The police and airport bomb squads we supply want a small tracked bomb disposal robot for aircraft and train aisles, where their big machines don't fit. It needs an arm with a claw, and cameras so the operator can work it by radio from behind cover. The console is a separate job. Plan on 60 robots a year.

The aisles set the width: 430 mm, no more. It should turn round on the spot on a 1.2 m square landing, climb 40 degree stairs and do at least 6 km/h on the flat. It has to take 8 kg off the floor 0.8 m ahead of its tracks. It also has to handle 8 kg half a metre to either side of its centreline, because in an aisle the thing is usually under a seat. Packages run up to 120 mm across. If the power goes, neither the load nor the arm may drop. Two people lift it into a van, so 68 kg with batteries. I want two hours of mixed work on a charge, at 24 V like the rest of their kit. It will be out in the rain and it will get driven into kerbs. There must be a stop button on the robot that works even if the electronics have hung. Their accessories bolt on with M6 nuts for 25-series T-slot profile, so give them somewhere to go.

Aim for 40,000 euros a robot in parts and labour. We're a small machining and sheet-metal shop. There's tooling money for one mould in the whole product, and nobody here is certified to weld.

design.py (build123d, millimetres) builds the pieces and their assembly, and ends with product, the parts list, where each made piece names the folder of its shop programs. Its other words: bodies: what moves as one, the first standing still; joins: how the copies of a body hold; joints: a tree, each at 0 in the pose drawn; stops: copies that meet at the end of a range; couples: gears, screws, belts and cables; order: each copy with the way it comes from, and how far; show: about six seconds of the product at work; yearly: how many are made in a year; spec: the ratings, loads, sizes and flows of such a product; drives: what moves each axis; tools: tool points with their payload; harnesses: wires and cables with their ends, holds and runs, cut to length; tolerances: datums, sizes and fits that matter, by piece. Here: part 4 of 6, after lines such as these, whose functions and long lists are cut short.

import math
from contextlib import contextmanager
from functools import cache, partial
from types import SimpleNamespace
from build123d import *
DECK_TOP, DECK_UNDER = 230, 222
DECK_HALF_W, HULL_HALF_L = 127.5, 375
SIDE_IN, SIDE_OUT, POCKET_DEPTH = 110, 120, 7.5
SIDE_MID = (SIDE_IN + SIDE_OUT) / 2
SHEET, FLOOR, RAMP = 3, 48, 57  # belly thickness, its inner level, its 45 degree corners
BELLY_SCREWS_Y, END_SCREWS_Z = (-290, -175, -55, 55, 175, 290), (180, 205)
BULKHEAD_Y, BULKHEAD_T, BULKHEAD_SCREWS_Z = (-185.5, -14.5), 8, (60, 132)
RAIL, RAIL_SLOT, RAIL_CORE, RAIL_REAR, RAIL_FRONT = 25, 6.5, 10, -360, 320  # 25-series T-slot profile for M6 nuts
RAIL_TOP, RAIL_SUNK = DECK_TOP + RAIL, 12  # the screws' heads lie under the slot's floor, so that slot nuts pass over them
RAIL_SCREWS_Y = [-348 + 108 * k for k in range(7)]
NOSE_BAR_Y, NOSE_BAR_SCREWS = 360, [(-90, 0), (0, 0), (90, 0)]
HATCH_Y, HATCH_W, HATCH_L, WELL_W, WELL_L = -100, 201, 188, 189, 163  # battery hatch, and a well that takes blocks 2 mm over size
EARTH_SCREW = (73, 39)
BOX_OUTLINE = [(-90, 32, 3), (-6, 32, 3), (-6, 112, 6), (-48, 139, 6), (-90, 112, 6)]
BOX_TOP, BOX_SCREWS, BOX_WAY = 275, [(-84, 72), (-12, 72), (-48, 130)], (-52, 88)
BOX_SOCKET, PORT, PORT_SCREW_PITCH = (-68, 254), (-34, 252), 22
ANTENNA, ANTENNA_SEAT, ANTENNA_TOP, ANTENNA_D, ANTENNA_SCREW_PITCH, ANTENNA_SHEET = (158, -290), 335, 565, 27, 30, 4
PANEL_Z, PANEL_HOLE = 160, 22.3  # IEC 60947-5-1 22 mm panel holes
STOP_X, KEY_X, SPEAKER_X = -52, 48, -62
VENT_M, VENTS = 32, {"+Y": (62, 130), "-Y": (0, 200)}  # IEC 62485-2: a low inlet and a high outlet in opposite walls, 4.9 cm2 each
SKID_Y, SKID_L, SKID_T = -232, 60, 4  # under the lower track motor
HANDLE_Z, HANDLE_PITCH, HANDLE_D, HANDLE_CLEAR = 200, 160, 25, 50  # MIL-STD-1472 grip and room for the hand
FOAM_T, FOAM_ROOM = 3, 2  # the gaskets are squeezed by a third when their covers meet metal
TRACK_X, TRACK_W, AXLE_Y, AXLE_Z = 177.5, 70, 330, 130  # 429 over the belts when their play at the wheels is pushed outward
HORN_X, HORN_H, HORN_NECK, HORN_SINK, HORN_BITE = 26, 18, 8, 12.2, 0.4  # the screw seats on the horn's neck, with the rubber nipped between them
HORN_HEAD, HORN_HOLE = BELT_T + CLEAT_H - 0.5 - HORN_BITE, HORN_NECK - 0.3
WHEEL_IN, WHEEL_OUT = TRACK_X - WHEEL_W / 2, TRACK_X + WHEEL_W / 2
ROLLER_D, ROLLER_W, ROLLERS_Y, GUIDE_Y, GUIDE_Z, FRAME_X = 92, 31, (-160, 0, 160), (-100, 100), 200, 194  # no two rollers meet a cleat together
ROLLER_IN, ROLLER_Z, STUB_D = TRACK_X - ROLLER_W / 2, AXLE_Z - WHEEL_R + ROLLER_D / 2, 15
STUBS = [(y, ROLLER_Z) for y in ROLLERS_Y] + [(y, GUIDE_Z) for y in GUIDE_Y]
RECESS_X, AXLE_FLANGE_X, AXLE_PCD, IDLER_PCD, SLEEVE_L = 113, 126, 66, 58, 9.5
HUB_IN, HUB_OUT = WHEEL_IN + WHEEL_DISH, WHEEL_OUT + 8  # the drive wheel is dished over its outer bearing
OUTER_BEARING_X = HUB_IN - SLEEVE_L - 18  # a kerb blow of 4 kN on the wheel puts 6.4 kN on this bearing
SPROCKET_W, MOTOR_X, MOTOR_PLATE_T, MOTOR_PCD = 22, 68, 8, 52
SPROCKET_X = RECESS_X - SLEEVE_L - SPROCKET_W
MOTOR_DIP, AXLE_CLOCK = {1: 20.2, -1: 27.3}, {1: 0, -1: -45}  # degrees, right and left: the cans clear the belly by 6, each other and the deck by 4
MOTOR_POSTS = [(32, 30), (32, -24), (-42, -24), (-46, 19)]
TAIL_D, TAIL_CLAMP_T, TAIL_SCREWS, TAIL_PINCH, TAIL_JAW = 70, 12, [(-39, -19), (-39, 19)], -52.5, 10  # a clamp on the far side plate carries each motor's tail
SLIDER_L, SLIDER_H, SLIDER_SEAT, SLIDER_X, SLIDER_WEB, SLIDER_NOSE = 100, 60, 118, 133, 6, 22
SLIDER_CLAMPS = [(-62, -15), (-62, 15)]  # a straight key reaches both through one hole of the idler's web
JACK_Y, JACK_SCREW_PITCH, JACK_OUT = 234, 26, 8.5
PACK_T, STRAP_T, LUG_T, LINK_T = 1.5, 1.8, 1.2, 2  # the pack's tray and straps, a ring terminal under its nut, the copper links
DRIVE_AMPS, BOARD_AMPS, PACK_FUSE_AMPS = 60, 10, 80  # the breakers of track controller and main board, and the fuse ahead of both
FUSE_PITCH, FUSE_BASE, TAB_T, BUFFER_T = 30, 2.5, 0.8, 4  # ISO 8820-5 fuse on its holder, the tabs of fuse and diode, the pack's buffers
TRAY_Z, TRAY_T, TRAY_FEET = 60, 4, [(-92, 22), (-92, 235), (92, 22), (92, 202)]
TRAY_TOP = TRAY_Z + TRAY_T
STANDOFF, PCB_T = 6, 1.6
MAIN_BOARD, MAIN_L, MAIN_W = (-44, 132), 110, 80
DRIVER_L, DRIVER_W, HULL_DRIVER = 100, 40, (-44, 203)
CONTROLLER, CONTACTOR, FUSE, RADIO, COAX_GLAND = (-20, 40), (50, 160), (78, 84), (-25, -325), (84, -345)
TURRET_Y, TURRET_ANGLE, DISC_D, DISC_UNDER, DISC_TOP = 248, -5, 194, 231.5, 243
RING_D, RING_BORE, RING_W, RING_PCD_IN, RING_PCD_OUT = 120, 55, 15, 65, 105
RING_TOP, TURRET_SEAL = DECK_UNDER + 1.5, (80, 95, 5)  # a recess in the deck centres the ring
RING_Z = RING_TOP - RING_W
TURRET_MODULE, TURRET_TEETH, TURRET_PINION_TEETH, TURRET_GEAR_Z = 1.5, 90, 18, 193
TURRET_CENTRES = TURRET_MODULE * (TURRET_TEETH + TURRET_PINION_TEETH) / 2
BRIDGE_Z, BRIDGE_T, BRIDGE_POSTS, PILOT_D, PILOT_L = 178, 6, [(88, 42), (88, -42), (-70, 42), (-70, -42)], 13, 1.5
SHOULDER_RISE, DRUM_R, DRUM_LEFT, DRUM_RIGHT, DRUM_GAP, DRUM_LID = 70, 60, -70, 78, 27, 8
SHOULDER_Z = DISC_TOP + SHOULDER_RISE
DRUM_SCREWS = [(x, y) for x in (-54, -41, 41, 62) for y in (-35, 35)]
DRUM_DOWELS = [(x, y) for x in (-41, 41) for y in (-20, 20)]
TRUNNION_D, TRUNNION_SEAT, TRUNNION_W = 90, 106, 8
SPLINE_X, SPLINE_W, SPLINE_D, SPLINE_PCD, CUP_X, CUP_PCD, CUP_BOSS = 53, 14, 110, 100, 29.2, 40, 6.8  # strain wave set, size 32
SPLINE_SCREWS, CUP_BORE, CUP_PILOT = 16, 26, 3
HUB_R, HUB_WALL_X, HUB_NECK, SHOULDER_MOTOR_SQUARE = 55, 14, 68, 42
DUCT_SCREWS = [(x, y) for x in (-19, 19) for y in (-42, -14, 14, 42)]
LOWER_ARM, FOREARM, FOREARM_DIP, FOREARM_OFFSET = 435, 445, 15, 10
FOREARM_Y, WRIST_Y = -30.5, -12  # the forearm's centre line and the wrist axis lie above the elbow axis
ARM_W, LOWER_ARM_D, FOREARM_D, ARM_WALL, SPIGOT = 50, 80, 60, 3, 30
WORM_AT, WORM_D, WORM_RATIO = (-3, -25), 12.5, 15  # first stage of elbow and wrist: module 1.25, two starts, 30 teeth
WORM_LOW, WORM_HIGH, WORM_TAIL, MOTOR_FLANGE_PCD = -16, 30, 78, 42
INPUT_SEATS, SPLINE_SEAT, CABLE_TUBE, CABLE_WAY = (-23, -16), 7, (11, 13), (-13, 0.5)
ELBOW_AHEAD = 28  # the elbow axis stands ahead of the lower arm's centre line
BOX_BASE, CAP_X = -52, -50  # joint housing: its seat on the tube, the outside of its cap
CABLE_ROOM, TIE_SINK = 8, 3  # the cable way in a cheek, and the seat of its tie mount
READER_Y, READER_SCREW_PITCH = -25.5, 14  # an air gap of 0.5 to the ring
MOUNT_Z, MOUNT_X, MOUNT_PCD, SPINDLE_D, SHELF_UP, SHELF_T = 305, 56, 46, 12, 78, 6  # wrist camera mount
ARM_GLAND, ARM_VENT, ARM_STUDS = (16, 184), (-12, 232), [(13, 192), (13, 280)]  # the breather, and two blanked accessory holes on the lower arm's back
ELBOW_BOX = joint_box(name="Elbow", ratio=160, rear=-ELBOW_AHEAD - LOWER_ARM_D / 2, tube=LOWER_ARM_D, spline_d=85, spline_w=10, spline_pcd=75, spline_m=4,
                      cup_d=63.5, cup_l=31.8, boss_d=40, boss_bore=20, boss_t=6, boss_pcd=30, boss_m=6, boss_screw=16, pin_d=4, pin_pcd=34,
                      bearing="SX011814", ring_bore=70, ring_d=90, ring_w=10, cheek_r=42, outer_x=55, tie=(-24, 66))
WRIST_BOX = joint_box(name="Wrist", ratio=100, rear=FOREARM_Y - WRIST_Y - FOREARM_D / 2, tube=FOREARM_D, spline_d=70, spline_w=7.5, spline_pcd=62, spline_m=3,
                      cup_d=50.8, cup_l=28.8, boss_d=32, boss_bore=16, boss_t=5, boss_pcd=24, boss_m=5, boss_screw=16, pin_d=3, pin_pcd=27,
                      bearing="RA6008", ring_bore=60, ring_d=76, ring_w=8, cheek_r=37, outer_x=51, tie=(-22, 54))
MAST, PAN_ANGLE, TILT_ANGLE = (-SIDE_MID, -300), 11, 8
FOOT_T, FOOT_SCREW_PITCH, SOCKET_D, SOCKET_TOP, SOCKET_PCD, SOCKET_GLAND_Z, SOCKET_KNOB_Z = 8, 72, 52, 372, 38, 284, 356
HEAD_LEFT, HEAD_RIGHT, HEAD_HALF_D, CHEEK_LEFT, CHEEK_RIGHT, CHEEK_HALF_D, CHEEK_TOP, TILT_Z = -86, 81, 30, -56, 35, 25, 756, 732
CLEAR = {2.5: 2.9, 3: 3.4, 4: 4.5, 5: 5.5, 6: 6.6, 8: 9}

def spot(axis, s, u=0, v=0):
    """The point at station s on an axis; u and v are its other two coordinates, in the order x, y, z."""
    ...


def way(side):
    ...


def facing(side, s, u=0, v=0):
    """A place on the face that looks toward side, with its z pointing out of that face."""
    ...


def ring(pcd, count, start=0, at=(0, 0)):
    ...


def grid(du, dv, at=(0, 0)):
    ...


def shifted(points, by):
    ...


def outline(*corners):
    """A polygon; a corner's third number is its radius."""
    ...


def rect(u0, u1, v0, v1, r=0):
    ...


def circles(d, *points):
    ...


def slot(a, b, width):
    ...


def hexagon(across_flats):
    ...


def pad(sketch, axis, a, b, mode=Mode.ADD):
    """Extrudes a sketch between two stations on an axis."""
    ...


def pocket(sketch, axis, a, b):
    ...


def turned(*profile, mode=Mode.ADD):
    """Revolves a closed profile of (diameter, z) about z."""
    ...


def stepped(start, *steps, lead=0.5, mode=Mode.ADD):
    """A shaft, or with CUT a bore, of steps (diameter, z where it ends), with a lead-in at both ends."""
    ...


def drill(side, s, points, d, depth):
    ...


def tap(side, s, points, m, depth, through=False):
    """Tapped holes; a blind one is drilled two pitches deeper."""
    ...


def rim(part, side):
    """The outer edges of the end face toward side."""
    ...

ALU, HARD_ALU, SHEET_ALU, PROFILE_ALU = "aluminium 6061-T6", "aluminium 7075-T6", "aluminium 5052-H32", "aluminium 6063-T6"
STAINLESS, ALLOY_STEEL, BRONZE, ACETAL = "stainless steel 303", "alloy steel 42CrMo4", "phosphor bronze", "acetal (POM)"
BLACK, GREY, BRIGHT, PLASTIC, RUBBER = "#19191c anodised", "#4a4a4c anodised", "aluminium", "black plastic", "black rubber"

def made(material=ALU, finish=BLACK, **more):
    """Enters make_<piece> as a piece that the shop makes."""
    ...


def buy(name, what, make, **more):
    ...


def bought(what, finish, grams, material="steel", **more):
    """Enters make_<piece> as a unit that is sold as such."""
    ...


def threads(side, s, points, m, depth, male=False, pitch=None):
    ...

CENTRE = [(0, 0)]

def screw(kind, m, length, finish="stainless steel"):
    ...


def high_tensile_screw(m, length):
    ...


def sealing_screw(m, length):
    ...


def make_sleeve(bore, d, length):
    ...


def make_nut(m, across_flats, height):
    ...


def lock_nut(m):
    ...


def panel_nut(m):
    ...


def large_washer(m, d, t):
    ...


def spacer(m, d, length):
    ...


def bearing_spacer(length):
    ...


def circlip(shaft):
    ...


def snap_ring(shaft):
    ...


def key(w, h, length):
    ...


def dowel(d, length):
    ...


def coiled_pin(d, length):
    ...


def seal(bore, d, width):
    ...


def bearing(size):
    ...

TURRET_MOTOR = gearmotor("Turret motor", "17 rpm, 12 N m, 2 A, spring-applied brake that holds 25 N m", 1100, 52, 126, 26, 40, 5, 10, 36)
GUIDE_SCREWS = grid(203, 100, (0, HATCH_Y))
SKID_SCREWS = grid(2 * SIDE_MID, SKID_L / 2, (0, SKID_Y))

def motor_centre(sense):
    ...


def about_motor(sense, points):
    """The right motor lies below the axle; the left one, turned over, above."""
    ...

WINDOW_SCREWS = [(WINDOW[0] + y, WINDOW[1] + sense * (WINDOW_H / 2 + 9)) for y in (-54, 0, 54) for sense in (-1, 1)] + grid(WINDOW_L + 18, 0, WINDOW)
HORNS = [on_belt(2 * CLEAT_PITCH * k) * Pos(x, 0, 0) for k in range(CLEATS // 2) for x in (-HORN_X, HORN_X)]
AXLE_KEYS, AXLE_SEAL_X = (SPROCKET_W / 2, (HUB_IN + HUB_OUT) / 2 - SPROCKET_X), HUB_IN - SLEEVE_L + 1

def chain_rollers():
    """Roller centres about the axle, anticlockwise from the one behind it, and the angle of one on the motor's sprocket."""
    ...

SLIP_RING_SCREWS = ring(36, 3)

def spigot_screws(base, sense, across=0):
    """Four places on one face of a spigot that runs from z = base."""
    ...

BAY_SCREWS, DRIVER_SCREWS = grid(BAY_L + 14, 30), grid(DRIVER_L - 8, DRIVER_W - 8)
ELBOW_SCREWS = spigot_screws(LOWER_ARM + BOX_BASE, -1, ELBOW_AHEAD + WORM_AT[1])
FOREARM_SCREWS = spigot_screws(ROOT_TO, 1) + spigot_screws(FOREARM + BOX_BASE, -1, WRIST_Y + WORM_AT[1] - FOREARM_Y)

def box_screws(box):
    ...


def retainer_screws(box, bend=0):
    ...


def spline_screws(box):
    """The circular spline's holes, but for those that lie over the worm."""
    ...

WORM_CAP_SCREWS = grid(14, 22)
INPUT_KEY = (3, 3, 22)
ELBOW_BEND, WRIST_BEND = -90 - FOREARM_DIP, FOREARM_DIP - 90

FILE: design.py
@bought("battery-post holder for one MIDI fuse, with insulated M5 stud", PLASTIC, 12, "PA6", threads=threads("+Z", FUSE_BASE + 9, [(0, FUSE_PITCH)], 5, 9, True))
def make_pack_fuse_holder():
    with BuildPart() as part:
        pad(rect(-12.5, 12.5, -8, FUSE_PITCH + 8, 3), "Z", 0, FUSE_BASE)
        pad(circles(5, (0, FUSE_PITCH)), "Z", FUSE_BASE, FUSE_BASE + 9)
        drill("-Z", 0, CENTRE, CLEAR[5], FUSE_BASE)
    return part.part


@bought(f"MIDI bolt-down fuse {PACK_FUSE_AMPS} A, 32 V, ISO 8820-5", "tin", 4, "copper")
def make_pack_fuse():
    with BuildPart() as part:
        pad(rect(-6, 6, -FUSE_PITCH / 2 - 5.5, FUSE_PITCH / 2 + 5.5, 2), "Z", 0, TAB_T)
        pad(rect(-6, 6, -8, 8), "Z", TAB_T, 8)
        drill("-Z", 0, grid(0, FUSE_PITCH), CLEAR[5], 1)
    return part.part


@bought("push-on insulating cap for an M5 nut", RUBBER, 1.5, "rubber EPDM")
def make_terminal_boot():
    with BuildPart() as part:
        turned((0, 0), (12.5, 0), (12.5, 10.5, 2), (0, 10.5))
        pocket(hexagon(7.8), "Z", 0, 9.2)
    return part.part


@made(ACETAL, PLASTIC)
def make_battery_guide():
    with BuildPart() as part:
        pad(rect(-7.5, 7.5, -60, 60, 3), "Z", 0, 9)
        chamfer(rim(part, "+Z"), 2)
        tap("+Z", 9, grid(0, 100), 4, 9, True)
    return part.part


@bought("rubber buffer 15 x 12, M4 tapped both ends", RUBBER, 6, "rubber NR", threads=threads("-Z", 0, CENTRE, 4, 5.5) + threads("+Z", TRAY_Z - FLOOR, CENTRE, 4, 5.5))
def make_tray_buffer():
    with BuildPart() as part:
        stepped(0, (15, TRAY_Z - FLOOR))
        tap("-Z", 0, CENTRE, 4, 5.5, True)
        tap("+Z", TRAY_Z - FLOOR, CENTRE, 4, 5.5, True)
    return part.part


MAIN_SCREWS, CONTROLLER_SCREWS, CONTACTOR_SCREWS, FUSE_SCREWS = grid(MAIN_L - 8, MAIN_W - 8), grid(112, 50), grid(56, 0), grid(0, 58)


@made(SHEET_ALU, BRIGHT)
def make_board_tray():
    with BuildPart() as part:
        pad(outline((-102, 2, 8), (102, 2, 8), (102, 214, 8), (46, 214, 8), (46, 246, 8), (-102, 246, 8)), "Z", TRAY_Z, TRAY_TOP)
        for room in ((-86, -2, 92, 172), (-82, -6, 186, 234), (14, 36, 192, 234), (50, 82, 14, 42)):
            pocket(rect(*room, 8), "Z", TRAY_Z, TRAY_TOP)
        drill("+Z", TRAY_TOP, TRAY_FEET, CLEAR[4], TRAY_T)
        tap("+Z", TRAY_TOP, shifted(MAIN_SCREWS, MAIN_BOARD) + shifted(DRIVER_SCREWS, HULL_DRIVER), 3, TRAY_T, True)
        tap("+Z", TRAY_TOP, shifted(CONTROLLER_SCREWS, CONTROLLER) + shifted(CONTACTOR_SCREWS, CONTACTOR) + shifted(FUSE_SCREWS, FUSE), 4, TRAY_T, True)
    return part.part


def bare_board(length, width, screws):
    with BuildPart() as part:
        pad(rect(-length / 2, length / 2, -width / 2, width / 2, 3), "Z", 0, PCB_T)
        drill("-Z", 0, screws, 3.2, PCB_T)
    return part.part


@made("FR4", "green")
def make_main_board():
    return bare_board(MAIN_L, MAIN_W, MAIN_SCREWS)


@made("FR4", "green")
def make_driver_board():
    return bare_board(DRIVER_L, DRIVER_W, DRIVER_SCREWS)


BAY_STANDOFF = 10
buy("Standoff", "hexagon standoff M3 x 10, tapped through", partial(make_nut, 3, 5.5, BAY_STANDOFF), finish="brass", material="brass", threads=threads("-Z", 0, CENTRE, 3, BAY_STANDOFF))


@bought("dual motor controller 24 V, 2 x 45 A, 60 A peak, with current limits, enable input, encoder inputs and CAN that reports its supply voltage", "blue paint", 380, "aluminium")
def make_track_controller():
    with BuildPart() as part:
        pad(rect(-61, 61, -33, 33, 3), "Z", 0, 4)
        pad(rect(-50, 50, -33, 33, 3), "Z", 4, 26)
        drill("-Z", 0, CONTROLLER_SCREWS, CLEAR[4], 4)
    return part.part


CONTACTOR_STUDS, CONTACTOR_H, FUSE_STUDS, FUSE_H = grid(24, 0), 50, [(0, -16), (10, 16), (-10, 16)], 16


@bought("sealed DC contactor 100 A, coil 24 V 0.15 A", PLASTIC, 200, "PA6", threads=threads("+Z", CONTACTOR_H + 10, CONTACTOR_STUDS, 5, 10, True))
def make_contactor():
    with BuildPart() as part:
        pad(slot(*CONTACTOR_SCREWS, 14), "Z", 0, 4)
        pad(circles(42), "Z", 0, CONTACTOR_H)
        pad(circles(5, *CONTACTOR_STUDS), "Z", CONTACTOR_H, CONTACTOR_H + 10)
        drill("-Z", 0, CONTACTOR_SCREWS, CLEAR[4], 4)
    return part.part


@bought(f"Schottky diode 60 V {DRIVE_AMPS} A, potted, with ring tabs M5", PLASTIC, 10, "PA6")
def make_return_diode():  # across the contactor, its cathode toward the battery
    with BuildPart() as part:
        for x, _ in CONTACTOR_STUDS:
            pad(rect(x - 5.5, x + 5.5, -5.5, 10, 2), "Z", 0, TAB_T)
        pad(rect(-14, 14, 8, 19, 1), "Z", 0, 6)
        drill("-Z", 0, CONTACTOR_STUDS, CLEAR[5], TAB_T)
    return part.part


@bought(f"fuse holder with common input and self-resetting thermal breakers, {DRIVE_AMPS} A and {BOARD_AMPS} A, 32 V", PLASTIC, 70, "PA6", threads=threads("+Z", FUSE_H + 10, FUSE_STUDS, 5, 10, True))
def make_main_fuse():
    with BuildPart() as part:
        pad(rect(-18, 18, -35, 35, 3), "Z", 0, 4)
        pad(rect(-18, 18, -23, 23, 2), "Z", 4, FUSE_H)
        pad(circles(5, *FUSE_STUDS), "Z", FUSE_H, FUSE_H + 10)
        pad(rect(-16, 16, -6, 6, 1), "Z", FUSE_H, FUSE_H + 6)
        drill("-Z", 0, FUSE_SCREWS, CLEAR[4], 4)
    return part.part


@bought("video, audio and data radio 2.4 GHz, 12 V 0.6 A", BRIGHT, 240, "aluminium")
def make_radio():
    with BuildPart() as part:
        pad(rect(-56, 56, -31, 31, 3), "Z", -3, 0)
        pad(rect(-44, 44, -31, 31, 3), "Z", -24, -3)
        drill("+Z", 0, grid(100, 50), CLEAR[4], 3)
    return part.part


@bought("self-adhesive cable tie mount 12 x 12", "white plastic", 0.5, "PA6")
def make_tie_mount():
    with BuildPart() as part:
        pad(rect(-6, 6, -6, 6, 1), "Z", 0, 1)
        pad(rect(-4.5, 4.5, -2, 2), "Z", 1, 4)
        pocket(rect(-2, 2, -2, 2), "Z", 1, 2.7)
    return part.part


# ================================================================ Assembly: each copy's place and body, in the order of fitting
# Screws in metal are set in threadlocker, bare joints of hull and housings in flange sealant, and gears in grease; none is drawn
PLACES, BODIES, JOINS, ORDER = {}, {"hull": []}, [], [[]]
HULL = Location()


def xyz(v):
    return [round(c, 4) + 0 for c in v]


def point(frame, *p):
    return xyz((frame * Pos(*p)).position)


def heading(frame, side):
    return xyz((frame * Pos(way(side) if isinstance(side, str) else Vector(side))).position - frame.position)


def place(piece, body, where):
    PLACES.setdefault(piece, []).append(where)
    copy = f"{piece}-{len(PLACES[piece])}"
    BODIES.setdefault(body, []).append(copy)
    return copy


def step(copies, frame=None, side=None, travel=60, **more):
    ORDER[-1].append({"put": list(copies), **({"from": heading(frame, side), "travel": travel} if side else {}), **more})


def fit(piece, body, where, side=None, travel=60, **more):
    """Puts one copy in its place, coming from that side of its own frame."""
    copy = place(piece, body, where)
    step([copy], where, side, travel, **more)
    return copy


def fit_all(piece, body, frame, side, s, points, travel=None):
    """Puts copies on a face, each along its own axis: screws, nuts, spacers."""
    copies = [place(piece, body, frame * facing(side, s, *p)) for p in points]
    step(copies, frame, side, travel or (float(piece.rpartition("x")[2]) + 4 if " screw M" in piece else 20))
    return copies


def fit_unit(pieces, bodies, where, side=None, travel=60, turn=0):
    """Puts both parts of a bought unit in one step; the second is turned about z."""
    copies = [place(pieces[0], bodies[0], where), place(pieces[1], bodies[1], where * Rot(0, 0, turn))]
    step(copies, where, side, travel)
    return copies


def fit_motor(name, bodies, where, side=None, travel=60, turn=0):
    return fit_unit((name, name + " shaft"), bodies, where, side, travel, turn)


def join(a, b, how):
    JOINS.append([a, b, how])


@contextmanager
def group(name, frame=None, side=None, travel=60, **more):
    """What is fitted inside is built on the bench, and goes in as one."""
    ORDER.append([])
    yield
    steps = ORDER.pop()
    ORDER[-1].append({"group": name, "steps": steps})
    step(["@" + name], frame, side, travel, **more)


JOINTS, COUPLES, DRIVES, TIES, FRAMES = [], [], [], {}, {}


def hinge(name, on, moves, frame, side="+Z", span=None, **more):
    JOINTS.append({"name": name, "type": "hinge", "on": on, "moves": moves, "at": point(frame, 0, 0, 0), "axis": heading(frame, side), **({"range": list(span)} if span else {}), **more})


slide = partial(hinge, type="slide")


def couple(follows, drive, ratio, follower, driver, **more):
    COUPLES.append({"follows": follows, "drive": drive, **({"ratio": ratio} if ratio else {}), "between": [follower, driver], **more})


def driven(joint, motor, rated, peak, speed, brake=False, **more):
    DRIVES.append({"joint": joint, "by": motor, "rated": rated, "peak": peak, "speed": speed, "brake": brake, **more})


def tie_mount(name, body, host, frame, side, s, u, v, along, travel=0):
    """A tie mount stuck on a face; the bundle runs along that direction. In a tube it comes from the open end."""
    where = frame * Location(Plane(spot(side, s, u, v), x_dir=way(along), z_dir=way(side)))
    copy = fit("Tie mount", body, where, "+X" if travel else "+Z", travel or 20)
    join(copy, host, "glue")
    TIES[name] = copy, where


def panel_unit(piece, body, frame, side, s, at, wall=SHEET, m=22, then=None):
    where = frame * facing(side, s, *at)
    copy = fit(piece, body, where, "+Z", 45)
    fit(panel_nut(m), body, where * Pos(0, 0, -wall - 4), path=[heading(where, (0, 0, -36 if m == 22 else -10)), *([heading(frame, then)] if then else [])])
    FRAMES[copy] = where
    return copy


# ---- Hull
SIDES = {"right": HULL, "left": Pos(0, 0, AXLE_Z) * Rot(0, 180, 0) * Pos(0, 0, -AXLE_Z)}  # the left drive is the right one turned over
belly = fit("Belly", "hull", HULL)
hull_sides = {"right": fit("Right side", "hull", HULL, "+Z", 190), "left": fit("Left side", "hull", HULL, "+Z", 190)}
fit_all(screw("Button", 5, 12), "hull", HULL, "-Z", FLOOR - SHEET, [(x, y) for x in (-SIDE_MID, SIDE_MID) for y in BELLY_SCREWS_Y])
fit("Motor skid", "hull", facing("-Z", FLOOR - SHEET, 0, SKID_Y), "+Z", 20)
fit_all(screw("Sunk", 5, 16), "hull", HULL, "-Z", FLOOR - SHEET - SKID_T, SKID_SCREWS)
for side, s in (("+Y", HULL_HALF_L), ("-Y", -HULL_HALF_L)):
    fit_all(screw("Button", 5, 12), "hull", HULL, side, s, [(x, z) for x in (-SIDE_MID, SIDE_MID) for z in END_SCREWS_Z])
    panel_unit("Hull vent", "hull", HULL, side, s, VENTS[side], m=VENT_M)
    handle = facing(side, s, 0, HANDLE_Z)
    fit("Carry handle", "hull", handle, "+Z")
    fit_all(large_washer(6, 18, 1.6), "hull", handle, "-Z", -SHEET, grid(HANDLE_PITCH, 0))
    fit_all(screw("Cap", 6, 14), "hull", handle, "-Z", -SHEET - 1.6, grid(HANDLE_PITCH, 0))
for piece, y in zip(("Bulkhead", "Front bulkhead"), BULKHEAD_Y):
    fit(piece, "hull", Pos(0, y, 0), "+Z", 190)
for side, s in (("+X", SIDE_OUT), ("-X", -SIDE_OUT)):
    fit_all(screw("Button", 4, 20), "hull", HULL, side, s, [(y, z) for y in BULKHEAD_Y for z in BULKHEAD_SCREWS_Z])
for side, gasket, cover in (("+X", SIDE_OUT - FOAM_ROOM, SIDE_OUT), ("-X", FOAM_ROOM - FOAM_T - SIDE_OUT, -SIDE_OUT - 2)):
    fit("Window gasket", "hull", Pos(gasket, 0, 0), side)
    fit("Window cover", "hull", Pos(cover, 0, 0), side)
    fit_all(screw("Button", 3, 8), "hull", HULL, side, way(side).X * (SIDE_OUT + 2), WINDOW_SCREWS)
for x in sorted({x for x, _ in GUIDE_SCREWS}):
    fit("Battery guide", "hull", Pos(x, HATCH_Y, FLOOR), "+Z", 190)
fit_all(screw("Button", 4, 12), "hull", HULL, "-Z", FLOOR - SHEET, GUIDE_SCREWS)


def end_fixing(body, frame, side, s):
    fit("End washer", body, frame * facing(side, s), "+Z", 10)
    fit_all(screw("Button", 8, 16), body, frame, side, s + way(side).Z * SHEET, CENTRE)


def fit_drive(hand, sense):
    frame, wheel, rotor = SIDES[hand], f"{hand} drive wheel", f"{hand} motor shaft"
    rear, motor = frame * facing("+X", 0, -AXLE_Y, AXLE_Z), frame * facing("+X", 0, *motor_centre(sense))
    keyed, swing = rear * Rot(0, 0, AXLE_CLOCK[sense]), MOTOR_DIP[1] - MOTOR_DIP[sense]

    # Drive axle
    with group(f"{hand} axle", rear, "+Z", 120):
        axle = fit("Drive axle", wheel, keyed * Pos(0, 0, SPROCKET_X))
        rings = [fit_unit(bearing(size), (wheel, "hull"), rear * Pos(0, 0, x), side, 70) for size, x, side in (("6204", RECESS_X, "-Z"), ("4204-2RS", OUTER_BEARING_X, "+Z"))]
        housing = fit("Axle housing", "hull", rear, "+Z", 100)
        for inner, outer in rings:
            join(inner, axle, "press")
            join(outer, housing, "press")
        join(fit(seal(25, 35, 7), "hull", rear * Pos(0, 0, AXLE_SEAL_X), "+Z"), housing, "press")
        fit("Axle sleeve", wheel, rear * Pos(0, 0, HUB_IN - SLEEVE_L), "+Z")
        fit("Axle sleeve", wheel, rear * Pos(0, 0, RECESS_X - SLEEVE_L), "-Z")
        for z in AXLE_KEYS:
            fit(key(6, 6, 18), wheel, keyed * Pos(6.5, 0, SPROCKET_X + z), "+X", 15)
    fit_all(screw("Cap", 5, 16), "hull", rear, "+Z", AXLE_FLANGE_X, ring(AXLE_PCD, 4, 45))
    big = fit("Axle sprocket", wheel, keyed * Pos(0, 0, SPROCKET_X), "-Z", 30)
    end_fixing(wheel, rear, "-Z", SPROCKET_X)

    # Motor and chain. The tail clamp is pinched where it meets the far side plate, then screwed to it.
    clocked = chain_rollers()[1] - 180 + swing
    tail = facing("+X", -sense * (SIDE_IN - TAIL_CLAMP_T / 2) - TAIL_CLAMP_T / 2, *about_motor(sense, CENTRE)[0])
    with group(f"{hand} motor", HULL, "+Z", 190):
        unit = fit_motor("Track motor", ("hull", rotor), motor * Pos(0, 0, MOTOR_X), turn=clocked)
        fit("Motor plate", "hull", motor * Pos(0, 0, MOTOR_X), "+Z")
        fit_all(screw("Cap", 5, 16), "hull", motor, "+Z", MOTOR_X + MOTOR_PLATE_T - 2, ring(MOTOR_PCD, 4, 45))
        hub = motor * Pos(0, 0, SPROCKET_X) * Rot(0, 0, clocked)
        small = fit("Motor sprocket", rotor, hub, "+Z")
        fit_all(screw("Set", 5, 6), rotor, hub, "+Y", 13, [(0, 7)])
        fit_all("Motor post", "hull", motor, "+Z", MOTOR_X + MOTOR_PLATE_T, MOTOR_POSTS)
        join(fit("Tail clamp", "hull", tail, "-Z" if sense > 0 else "+Z", 20), unit[0], "clamp")
    fit_all(large_washer(6, 18, 1.6), "hull", motor, "+Z", SIDE_OUT, MOTOR_POSTS)
    fit_all(screw("Button", 6, 20), "hull", motor, "+Z", SIDE_OUT + 1.6, MOTOR_POSTS)
    fit_all(screw("Cap", 4, 20), "hull", tail, "+Y", TAIL_JAW, [(TAIL_PINCH, TAIL_CLAMP_T / 2)])
    fit_all(large_washer(5, 15, 1.2), "hull", motor, "-Z", POCKET_DEPTH - SIDE_OUT, TAIL_SCREWS)
    fit_all(screw("Button", 5, 12), "hull", motor, "-Z", POCKET_DEPTH - SIDE_OUT - 1.2, TAIL_SCREWS)
    chain = fit("Chain", "hull", rear * Rot(0, 0, swing) * Pos(0, 0, SPROCKET_X + SPROCKET_W - 2.65), in_place="opened")
    FRAMES[unit[0]], FRAMES[wheel] = motor * Pos(0, 0, MOTOR_X), keyed

    for name, body, axis in ((f"{hand} track", wheel, rear * Pos(0, 0, TRACK_X)), (f"{hand} motor", rotor, FRAMES[unit[0]])):
        hinge(name, "hull", body, Pos(axis.position), "-X")
    couple(f"{hand} motor", f"{hand} track", None, small, big, belt=chain)
    driven(f"{hand} track", unit, 25.5, 45, 1120, brake=True)


def fit_track(hand, sense):
    frame, flank, wheel, idler = SIDES[hand], Rot(0, 0, 90 - 90 * sense), f"{hand} drive wheel", f"{hand} idler"
    front = frame * facing("+X", 0, AXLE_Y, AXLE_Z)
    cog = fit("Drive wheel", wheel, FRAMES[wheel] * Pos(0, 0, WHEEL_IN), "+Z")
    end_fixing(wheel, FRAMES[wheel], "+Z", HUB_OUT)

    # Rollers and guide
    fit_all("Stub axle", "hull", flank, "+X", SIDE_OUT, STUBS)
    fit_all(screw("Button", 8, 25), "hull", flank, "-X", SIDE_IN, STUBS)
    for k, y in enumerate(ROLLERS_Y, 1):
        body, where = f"{hand} roller {k}", flank * facing("+X", ROLLER_IN, y, ROLLER_Z)
        with group(body, where, "+Z"):
            roller = fit("Roller", body, where)
            fit(bearing_spacer(ROLLER_W - 14), "hull", where * Pos(0, 0, 7), "+Z")
            for z, side in ((0, "-Z"), (ROLLER_W - 7, "+Z")):
                join(fit_unit(bearing("6902-2RS"), ("hull", body), where * Pos(0, 0, z), side)[1], roller, "press")
        fit(bearing_spacer(FRAME_X - ROLLER_IN - ROLLER_W), "hull", where * Pos(0, 0, ROLLER_W), "+Z", 10)
        hinge(body, "hull", body, Pos(where.position), "-X")
    fit("Track guide", "hull", flank, "+X")

    # Idler on its slider, pushed forward by the jack screw
    with group(f"{hand} slider", front, "+Z", 100):
        slider = fit("Idler slider", "hull", front * Pos(0, 0, SLIDER_SEAT))
        stub = fit("Idler axle", "hull", front * Pos(0, 0, SLIDER_SEAT), "+Z")
        join(stub, slider, "press")
        fit_all(screw("Sunk", 6, 20), "hull", front, "-Z", SLIDER_SEAT, CENTRE)
    fit_all(buy("Washer M8", "ISO7089 M8", partial(make_sleeve, 8.4, 16, 1.6), finish="stainless steel"), "hull", front, "+Z", SLIDER_X, SLIDER_CLAMPS)
    fit_all(screw("Button", 8, 25), "hull", front, "+Z", SLIDER_X + 1.6, SLIDER_CLAMPS)  # left slack, and torqued through the idler once the belt is tight
    jack = front * Pos(JACK_Y - AXLE_Y, 0, SIDE_OUT)
    with group(f"{hand} jack", jack, "+Z"):
        fit("Jack block", "hull", jack)
        fit_all(buy("Jam nut M8", "ISO4035 M8", partial(make_nut, 8, 13, 4)), "hull", jack, "-X", -8, [(0, JACK_OUT)])
        fit_all(screw("Set", 8, 40), "hull", jack, "-X", AXLE_Y + SLIDER_NOSE - SLIDER_L - JACK_Y - 40, [(0, JACK_OUT)])
    fit_all(screw("Cap", 6, 16), "hull", jack, "+Z", 7, grid(0, JACK_SCREW_PITCH))
    with group(f"{hand} idler", front, "+Z"):
        free = fit("Idler wheel", idler, front * Pos(0, 0, WHEEL_IN))
        for z in (2, 16):
            inner, outer = fit_unit(bearing("6204"), ("hull", idler), front * Pos(0, 0, WHEEL_IN + z), "+Z")
            join(inner, stub, "press")
            join(outer, free, "press")
    end_fixing("hull", front, "+Z", WHEEL_OUT)
    fit("Hub cap", idler, front * Pos(0, 0, WHEEL_OUT), "+Z")
    fit_all(screw("Button", 4, 10), idler, front, "+Z", WHEEL_OUT + 3, ring(IDLER_PCD, 4, 45))

    # Belt, worked over the wheels before the idler is jacked out
    centre = Pos(heading(frame, "+X")[0] * TRACK_X, 0, AXLE_Z) * Rot(0 if hand == "right" else 180, 0, 0)
    belt = fit("Track belt", "hull", centre, in_place="wound")
    join(belt, fit("Belt carcass", "hull", centre, in_place="wound"), "overmould")
    for pair in zip(HORNS[::2], HORNS[1::2]):
        step([place("Guide horn", "hull", centre * p * Pos(0, 0, HORN_BITE)) for p in pair], centre * pair[0], "-Z", 16.5)
        step([place(screw("Sunk", 5, 25), "hull", centre * p * Pos(0, 0, HORN_HEAD)) for p in pair], centre * pair[0], "+Z", 34)
    step([place("Track frame", "hull", Pos(0 if hand == "right" else -2 * FRAME_X - SHEET, 0, 0))], flank, "+X")
    fit_all(screw("Button", 8, 16), "hull", flank, "+X", FRAME_X + SHEET, STUBS)

    hinge(idler, "hull", idler, Pos((front * Pos(0, 0, TRACK_X)).position), "-X")
    couple(idler, f"{hand} track", None, free, cog, belt=belt)


for stage in (fit_drive, fit_track):
    stage("right", 1)
    stage("left", -1)

# ---- Electrics in the hull
fit_all("Tray buffer", "hull", HULL, "+Z", FLOOR, TRAY_FEET, 190)
fit_all(screw("Button", 4, 8), "hull", HULL, "-Z", FLOOR - SHEET, TRAY_FEET)
with group("board tray", HULL, "+Z", 180):
    tray = fit("Board tray", "hull", HULL)
    for piece, at, holes in (("Track controller", CONTROLLER, CONTROLLER_SCREWS), ("Contactor", CONTACTOR, CONTACTOR_SCREWS), ("Main fuse", FUSE, FUSE_SCREWS)):
        FRAMES[fit(piece, "hull", Pos(*at, TRAY_TOP), "+Z")] = Pos(*at, TRAY_TOP)
        fit_all(screw("Button", 4, 8), "hull", Pos(*at, TRAY_TOP), "+Z", 4, holes)
    for piece, at, holes in (("Main board", MAIN_BOARD, MAIN_SCREWS), ("Driver board", HULL_DRIVER, DRIVER_SCREWS)):
        fit_all(spacer(3, 6, STANDOFF), "hull", Pos(*at, 0), "+Z", TRAY_TOP, holes)
        fit(piece, "hull", Pos(*at, TRAY_TOP + STANDOFF), "+Z")
        fit_all(screw("Cap", 3, 12), "hull", Pos(*at, 0), "+Z", TRAY_TOP + STANDOFF + PCB_T, holes)
fit_all(screw("Button", 4, 8), "hull", HULL, "+Z", TRAY_TOP, TRAY_FEET)
for piece, side, x in (("Driving camera", "+Y", 0), ("Speaker", "+Y", SPEAKER_X), ("Driving camera", "-Y", 0), ("Stop button", "-Y", STOP_X), ("Main switch", "-Y", KEY_X)):
    panel_unit(piece, "hull", HULL, side, way(side).Y * HULL_HALF_L, (x, PANEL_Z))

for name, hand, y, z, along in (("battery", "right", 34, 196, "+Y"), ("left motor 1", "right", -160, 176, "+Y"), ("left motor 2", "right", BULKHEAD_Y[1], 100, "+Y"),
                                ("right motor 1", "left", -160, 95, "+Y"), ("right motor 2", "left", BULKHEAD_Y[1], 100, "+Y"),
                                ("tail 1", "left", 70, 184, "+Y"), ("tail 2", "left", -60, 215, "+Y"), ("tail 3", "left", -165, 215, "+Y"), ("tail 4", "left", -285, 215, "+Y"), ("mast feed", "left", 190, 150, "+Z")):
    in_notch = y == BULKHEAD_Y[1]  # these hold the motors' leads clear of the bulkhead's edge, and go in from the front
    tie_mount(name, "hull", hull_sides[hand], HULL, *(("-X", SIDE_IN) if hand == "right" else ("+X", -SIDE_IN)), y, z, along, travel=20 if in_notch else 0)
fit("Return diode", "hull", FRAMES["Contactor-1"] * Pos(0, 0, CONTACTOR_H), "+Z")
tie_mount("nose", "hull", belly, HULL, "+Z", FLOOR, -40, 290, "+Y")
for unit, top, studs in (("Contactor-1", CONTACTOR_H + TAB_T, CONTACTOR_STUDS), ("Main fuse-1", FUSE_H, FUSE_STUDS)):
    fit_all(lock_nut(5), "hull", FRAMES[unit], "+Z", top + LUG_T, studs)

TURRET = Pos(0, TURRET_Y, 0) * Rot(0, 0, TURRET_ANGLE)
SHOULDER = TURRET * Pos(0, 0, SHOULDER_Z)
ELBOW = SHOULDER * Pos(0, ELBOW_AHEAD, LOWER_ARM)
FORE = ELBOW * Rot(ELBOW_BEND, 0, 0)
FORE_TUBE = FORE * Pos(FOREARM_OFFSET, FOREARM_Y, 0)
WRIST = FORE * Pos(FOREARM_OFFSET, WRIST_Y, FOREARM)
HAND = WRIST * Rot(WRIST_BEND, 0, 0)
MOUNT = FORE * Pos(FOREARM_OFFSET, 0, MOUNT_Z) * Rot(180, 0, 0)
POLE = Pos(*MAST, 0)
HEAD = POLE * Rot(0, 0, PAN_ANGLE)
CAMERA = HEAD * Pos(0, 0, TILT_Z) * Rot(TILT_ANGLE, 0, 0)
WELL = Pos(0, TURRET_Y, 0)


def fit_reader(body, face, piece="Encoder reader", at=READER_Y, lift=0):
    where = face * Pos(at, 0, 0) * Rot(0, 0, 180)
    if lift:
        fit_all(spacer(3, 6, lift), body, where, "+Z", 0, grid(0, READER_SCREW_PITCH))
    copy = fit(piece, body, where * Pos(0, 0, lift), "+Z", 15)
    fit_all(screw("Cap", 3, 20 if lift else 8), body, where, "+Z", lift + 3.5, grid(0, READER_SCREW_PITCH))
    FRAMES[copy] = where * Pos(0, 0, lift)
    return copy


# ---- Deck, turret and shoulder
axis = SHOULDER * facing("+X", 0)
with group("deck", HULL, "+Z", 120):
    deck = fit("Deck", "hull", HULL)
    step([place("Turret bearing outer ring", "hull", WELL * Pos(0, 0, RING_Z)), place("Turret bearing inner ring", "turret", TURRET * Pos(0, 0, RING_Z))], HULL, "-Z")
    fit_all(screw("Cap", 5, 16), "hull", WELL, "-Z", RING_Z + 5.4, ring(RING_PCD_OUT, 8, 22.5))
    join(fit(seal(*TURRET_SEAL), "hull", WELL * Pos(0, 0, DECK_TOP - TURRET_SEAL[2]), "+Z"), deck, "press")
    with group("turret", HULL, "+Z"):
        disc = fit("Turret disc", "turret", TURRET)
        fit("Duct cover", "turret", TURRET * Pos(0, 0, DISC_TOP), "+Z")
        fit_all(screw("Button", 3, 6), "turret", TURRET, "+Z", DISC_TOP + 2, DUCT_SCREWS)
        for pin in fit_all(dowel(8, 14), "turret", TURRET, "+Z", DISC_TOP - 7, DRUM_DOWELS):
            join(pin, disc, "press")
        with group("shoulder", HULL, "+Z"):
            hub = fit("Shoulder hub", "lower arm", SHOULDER)
            shoulder_motor = [place("Shoulder motor", "lower arm", SHOULDER), place("Shoulder motor shaft", "wave generator", axis * Pos(0, 0, HUB_WALL_X))]
            step(shoulder_motor, SHOULDER, "+Z", 130)
            fit_all(screw("Cap", 4, 40), "lower arm", axis, "-Z", HUB_WALL_X - 30, grid(SHOULDER_MOTOR_SQUARE, SHOULDER_MOTOR_SQUARE))
            join(fit("Shoulder encoder ring", "lower arm", SHOULDER * facing("-X", -DRUM_GAP - TRUNNION_W), "+Z"), hub, "glue")
            with group("input shaft", axis, "+Z"):
                shaft = fit("Input shaft", "wave generator", axis)
                inner, outer = fit_unit(bearing("6902"), ("wave generator", "lower arm"), axis * Pos(0, 0, CUP_X - CUP_PILOT - 7), "-Z")
                join(inner, shaft, "press")
                join(outer, hub, "press")
                fit(circlip(15), "wave generator", axis * Pos(0, 0, CUP_X - CUP_PILOT - 8), "-Z")
                fit(key(5, 5, 10), "wave generator", axis * Pos(4, 0, SPLINE_X + 6.5), "+X", 15)
            fit("Centring ring", "lower arm", axis * Pos(0, 0, CUP_X), "+Z")
            flexspline = fit("Flexspline", "lower arm", axis * Pos(0, 0, CUP_X), "+Z")
            fit_all(high_tensile_screw(8, 20), "lower arm", axis, "+Z", CUP_X + CUP_BOSS, ring(CUP_PCD, 8, 22.5))
            # Each drum takes its bearing on the press's table. The thin inner ring then goes onto its trunnion with some 300 N, far under the races' thrust rating.
            for piece, side, s in (("Right drum", "+X", DRUM_GAP), ("Left drum", "-X", -DRUM_GAP)):
                with group(piece.lower(), SHOULDER, side):
                    drum = fit(piece, "turret", SHOULDER)
                    inner, outer = fit_unit(bearing("K09008"), ("lower arm", "turret"), SHOULDER * facing(side, s), "-Z", 20)
                    join(outer, drum, "press")
                join(inner, hub, "press")
            fit("Circular spline", "turret", axis * Pos(0, 0, SPLINE_X), "+Z")
            generator = fit("Wave generator", "wave generator", axis * Pos(0, 0, SPLINE_X), "+Z")
            fit(large_washer(4, 20, 1), "wave generator", axis * Pos(0, 0, SPLINE_X + SPLINE_W - 0.3), "+Z")
            fit_all(screw("Cap", 4, 10), "wave generator", axis, "+Z", SPLINE_X + SPLINE_W + 0.7, CENTRE)
            fit("Right drum lid", "turret", axis * Pos(0, 0, SPLINE_X + SPLINE_W), "+Z")
            fit_all(screw("Cap", 5, 25), "turret", axis, "+Z", DRUM_RIGHT - 7, ring(SPLINE_PCD, SPLINE_SCREWS))
        fit_all(screw("Cap", 6, 16), "turret", TURRET, "-Z", DISC_UNDER + 6, DRUM_SCREWS)
    turret_gear = fit("Turret gear", "turret", TURRET * Pos(0, 0, TURRET_GEAR_Z), "-Z")
    fit_all(screw("Cap", 5, 35), "turret", TURRET, "-Z", TURRET_GEAR_Z + 5, ring(RING_PCD_IN, 8, 22.5))
    join(fit("Encoder ring", "turret", TURRET * Pos(0, 0, TURRET_GEAR_Z - 4), "-Z"), turret_gear, "glue")
    with group("turret drive", HULL, "-Z"):
        bridge = fit("Turret bridge", "hull", WELL * Pos(0, 0, BRIDGE_Z))
        for post in fit_all("Bridge post", "hull", WELL, "+Z", BRIDGE_Z + BRIDGE_T, BRIDGE_POSTS):
            join(post, bridge, "press")
        seat, clocked = WELL * Pos(TURRET_CENTRES, 0, BRIDGE_Z), (180 - TURRET_ANGLE * TURRET_TEETH) / TURRET_PINION_TEETH
        turret_motor = fit_motor("Turret motor", ("hull", "turret pinion"), seat, "-Z", turn=clocked)
        FRAMES[turret_motor[0]] = seat
        fit_all(screw("Sunk", 5, 12), "hull", seat, "+Z", BRIDGE_T, ring(TURRET_MOTOR["pcd"], 4, 45))
        on_shaft = seat * Pos(0, 0, TURRET_GEAR_Z - 1 - BRIDGE_Z) * Rot(0, 0, clocked)
        turret_pinion = fit("Turret pinion", "turret pinion", on_shaft, "+Z")
        fit_all(screw("Set", 4, 5), "turret pinion", on_shaft, "+Y", TURRET_MOTOR["shaft"] / 2 + 4.95, [(0, 18)])
        turret_reader = fit_reader("hull", WELL * Pos(0, 0, BRIDGE_Z + BRIDGE_T))
        join(fit_unit(("Slip ring", "Slip ring rotor"), ("hull", "turret"), WELL * Pos(0, 0, BRIDGE_Z), "-Z")[1], turret_gear, "glue")  # a bead of silicone, so that the rotor floats
        fit_all(screw("Cap", 3, 8), "hull", WELL, "-Z", BRIDGE_Z - 2.5, SLIP_RING_SCREWS)
    fit_all(screw("Cap", 5, 50), "hull", WELL, "-Z", BRIDGE_Z + PILOT_L, BRIDGE_POSTS)
    with group("deck box", HULL, "+Z"):
        fit("Deck box", "hull", HULL)
        panel_unit("Mast socket", "hull", HULL, "-Y", BOX_OUTLINE[0][1], BOX_SOCKET, 4, 16)
        port = facing("-Y", BOX_OUTLINE[0][1], *PORT)
        fit("Port cover", "hull", port, "+Z")
        fit_all(screw("Button", 3, 8), "hull", port, "+Z", SHEET, grid(PORT_SCREW_PITCH, 0))
    fit_all(screw("Button", 4, 16), "hull", HULL, "-Z", DECK_UNDER, BOX_SCREWS)
    fit("Radio", "hull", Pos(*RADIO, DECK_UNDER), "-Z")
    fit_all(screw("Button", 4, 10), "hull", Pos(*RADIO, DECK_UNDER), "-Z", -3, grid(100, 50))
    fit("Gland", "hull", Pos(*COAX_GLAND, DECK_TOP), "+Z")
    fit_all(sealing_screw(4, 8), "hull", HULL, "+Z", DECK_TOP, [EARTH_SCREW])
    fit("Nose bar", "hull", Pos(0, NOSE_BAR_Y, DECK_TOP), "+Y")
    fit_all(screw("Button", 4, 10), "hull", Pos(0, NOSE_BAR_Y, DECK_TOP), "+Z", SHEET, NOSE_BAR_SCREWS)
for x, y, pitch in ((-SIDE_MID, MAST[1], FOOT_SCREW_PITCH), (SIDE_MID, ANTENNA[1], ANTENNA_SCREW_PITCH)):
    fit("Rail", "hull", Pos(x, 0, DECK_TOP + RAIL / 2), "+Z")
    fit_all(screw("Cap", 4, 30), "hull", HULL, "+Z", RAIL_TOP - RAIL_SUNK, [(x, v) for v in RAIL_SCREWS_Y], 50)
    for _, v in grid(0, pitch, (x, y))[::-1]:
        fit("Slot nut", "hull", Pos(x, v, RAIL_TOP - 2.2), "-Y", 120)
hinge("turret", "hull", "turret", TURRET * Pos(0, 0, DECK_UNDER), span=(-180 - TURRET_ANGLE, 180 - TURRET_ANGLE))
hinge("turret motor", "hull", "turret pinion", seat)
couple("turret motor", "turret", -TURRET_TEETH / TURRET_PINION_TEETH, turret_pinion, turret_gear)
driven("turret", turret_motor, 56, 110, 20, brake=True)  # the brake holds 125 N m: the loaded arm on 40 degrees asks 112
hinge("shoulder", "turret", "lower arm", axis, span=(-105, 105))  # either end clears the nose; over deck and tracks the controller stops it at 85
hinge("shoulder motor", "lower arm", "wave generator", axis * Pos(0, 0, CUP_X))
couple("shoulder motor", "shoulder", -161, generator, flexspline, unit=True)
driven("shoulder", shoulder_motor, 215, 260, 8.5, brake=True)  # 2 x 161 x 0.68


# ---- Lower arm and forearm
def fit_joint(box, frame, bend, fixed, moving, cheek_piece, shaft_piece):
    """Builds the elbow's or the wrist's gearbox with the next link's cheek on it, and slides it into its tube."""
    label, name = box.name, box.name.lower()
    worm_body, input_body = f"{name} worm", f"{name} generator"
    link, across, upright = frame * Rot(bend, 0, 0), frame * facing("+X", 0), frame * Pos(*WORM_AT, 0)
    output = link * facing("+X", 0)
    with group(name, frame, "+Z", 150):
        housing = fit(f"{label} housing", fixed, frame)
        lower = fit_unit(bearing("688"), (worm_body, fixed), upright * Pos(0, 0, WORM_LOW - 5), "+Z", 80)
        rings = [fit_unit(bearing("F6804"), (input_body, fixed), across * facing(side, INPUT_SEATS[1]), "+Z") for side in ("-Z", "+Z")]
        with group(f"{name} input", across, "+Z", 70):
            sleeve = fit("Input sleeve", input_body, across)
            fit(key(*INPUT_KEY), input_body, across * Pos(8.2, 0, 4.5), "+X", 15)
            generator = fit(f"{label} wave generator", input_body, across, "-Z")
            wheel = fit("Arm worm wheel", input_body, across, "-Z")
        for inner, outer in rings:
            join(inner, sleeve, "press")
            join(outer, housing, "press")
        fit(circlip(20), input_body, across * Pos(0, 0, INPUT_SEATS[0] - 1.2), "-Z")
        worm = fit("Arm worm", worm_body, upright, "+Z", 130)
        upper = fit_unit(bearing("697"), (worm_body, fixed), upright * Pos(0, 0, WORM_HIGH), "+Z")
        for inner, _ in (lower, upper):
            join(inner, worm, "press")
        fit(f"{label} worm cap", fixed, upright * Pos(0, 0, box.r), "+Z")
        fit_all(screw("Sunk", 4, 10), fixed, upright, "+Z", box.r + SHEET, WORM_CAP_SCREWS)
        fit(f"{label} circular spline", fixed, across, "+Z")
        fit_all(screw("Cap", box.spline_m, 16, "blackened steel"), fixed, across, "+Z", SPLINE_SEAT + box.spline_w, spline_screws(box), 40)
        with group(f"{name} output", across, "+Z", 80):
            cheek = fit(cheek_piece, moving, link)
            fit(f"{label} retainer", fixed, frame, "-X", 30)
            inner, outer = fit_unit(bearing(box.bearing), (moving, fixed), output * Pos(0, 0, box.ring_x), "-Z", 30)
            join(inner, cheek, "press")
            join(outer, housing, "press")
            fit(snap_ring(box.ring_bore), moving, output * Pos(0, 0, box.ring_x - 1.5), "-Z", 20)
            cup = fit(f"{label} flexspline", moving, output, "-Z", 40)
            # Coiled pins are sold 0.15 to 0.4 oversize, and give where the holes of the bought cup and of the cheek stand 0.05 apart.
            for pin in fit_all(coiled_pin(box.pin_d, 2 * box.boss_t), moving, output, "-Z", box.cup_x + box.boss_t + 0.5, ring(box.pin_pcd, 4), 45):
                join(pin, cheek, "press")
                join(pin, cup, "press")
            shaft = fit(shaft_piece, moving, output, "-Z")
            # At 10 kN (elbow) and 7 kN (wrist) each, the screws pass 180 and 100 N m by friction; the pins alone shear at over twice the peak torque.
            fit_all(high_tensile_screw(box.boss_m, box.boss_screw), moving, output, "-Z", box.clamp_x, ring(box.boss_pcd, 8, 22.5), 50)
        fit_all(screw("Sunk", 3, 12), fixed, across, "+Z", box.retainer_x + box.retainer_t, retainer_screws(box), 35)
        ring_hub = fit("Encoder hub", moving, output * Pos(0, 0, -31), "-Z")
        join(ring_hub, shaft, "glue")
        join(fit("Encoder ring", moving, output * Pos(0, 0, -31), "-Z"), ring_hub, "glue")
        reader = fit_reader(fixed, frame * facing("-X", -ARM_W / 2))
        seat = upright * Pos(0, 0, BOX_BASE - SPIGOT)
        motor = fit_motor(f"{label} motor", (fixed, worm_body), seat, "-Z")
        FRAMES[motor[0]] = seat
        fit_all(screw("Cap", 3, 10), fixed, seat, "-Z", -4, ring(MOTOR_FLANGE_PCD, 4, 45))
    hinge(input_body, fixed, input_body, across)
    hinge(worm_body, fixed, worm_body, upright)
    couple(input_body, name, -box.ratio, generator, cup, unit=True)
    couple(worm_body, input_body, WORM_RATIO, worm, wheel, unit=True)
    return motor, reader, cheek


def fit_cap(box, frame, body):
    fit(f"{box.name} cap", body, frame, "-X")
    fit_all(screw("Cap", 4, 12), body, frame, "-X", -ARM_W / 2 - 3, box_screws(box))


def fit_bay(name, body, cover):
    """A driver board on the inside of its cover."""
    board = cover * Rot(180, 0, 0) * Pos(0, 0, BAY_STANDOFF)
    with group(name, cover, "+Z"):
        fit("Bay cover", body, cover)
        fit_all("Standoff", body, cover, "-Z", 0, DRIVER_SCREWS)
        fit_all(screw("Button", 3, 6), body, cover, "+Z", 2, DRIVER_SCREWS)
        FRAMES[fit("Driver board", body, board, "+Z")] = board
        fit_all(screw("Button", 3, 6), body, board, "+Z", PCB_T, DRIVER_SCREWS)
    fit_all(screw("Button", 3, 6), body, cover, "+Z", 2, BAY_SCREWS)


lower_tube = fit("Lower arm tube", "lower arm", SHOULDER, "+Z")
tie_mount("shoulder", "lower arm", lower_tube, SHOULDER, "+X", ARM_WALL - ARM_W / 2, -24, 112, "+Z", travel=300)
tie_mount("below elbow", "lower arm", lower_tube, SHOULDER, "+X", ARM_WALL - ARM_W / 2, 22, 265, "+Z", travel=140)
fit_all(screw("Button", 5, 10, "blackened steel"), "lower arm", SHOULDER, "+Y", LOWER_ARM_D / 2, spigot_screws(HUB_NECK, 1))
fit_all(screw("Button", 5, 10, "blackened steel"), "lower arm", SHOULDER, "-Y", -LOWER_ARM_D / 2, spigot_screws(HUB_NECK, 1))
fit_all(screw("Button", 4, 6), "lower arm", SHOULDER, "-Y", -LOWER_ARM_D / 2, ARM_STUDS)
fit_all("Breather", "lower arm", SHOULDER, "-Y", -LOWER_ARM_D / 2, [ARM_VENT])
elbow_motor, elbow_reader, root = fit_joint(ELBOW_BOX, ELBOW, ELBOW_BEND, "lower arm", "forearm", "Forearm root", "Joint shaft")
for side in ("+X", "-X"):
    fit_all(screw("Button", 5, 10, "blackened steel"), "lower arm", SHOULDER, side, way(side).X * ARM_W / 2, ELBOW_SCREWS)
hinge("elbow", "lower arm", "forearm", ELBOW, "+X", (-165 - ELBOW_BEND, 105 - ELBOW_BEND))
driven("elbow", elbow_motor, 115, 170, 13, brake=True)  # 0.14 x 15 x 0.6 x 160 x 0.6 = 121; the worm wheel bears 1.2 N m

fore_tube = fit("Forearm tube", "forearm", FORE_TUBE, "+Z")
arm_gland = panel_unit("Gland", "forearm", FORE_TUBE, "+X", ARM_W / 2, ARM_GLAND, ARM_WALL, 12, then=(0, 0, 240))
tie_mount("before wrist", "forearm", fore_tube, FORE_TUBE, "-Y", FOREARM_D / 2 - ARM_WALL, -6, 258, "+Z", travel=160)
tie_mount("root", "forearm", root, FORE, "+X", ELBOW_BOX.web_x - TIE_SINK, *ELBOW_BOX.tie, "+Z")
wrist_motor, wrist_reader, hand_cheek = fit_joint(WRIST_BOX, WRIST, WRIST_BEND, "forearm", "hand", "Hand cheek", "Wrist shaft")
for side in ("+X", "-X"):
    fit_all(screw("Button", 5, 10, "blackened steel"), "forearm", FORE_TUBE, side, way(side).X * ARM_W / 2, FOREARM_SCREWS)
hinge("wrist", "forearm", "hand", WRIST, "+X", (-145 - WRIST_BEND, 105 - WRIST_BEND))
driven("wrist", wrist_motor, 43, 80, 20, brake=True)  # 0.08 x 15 x 0.6 x 100 x 0.6
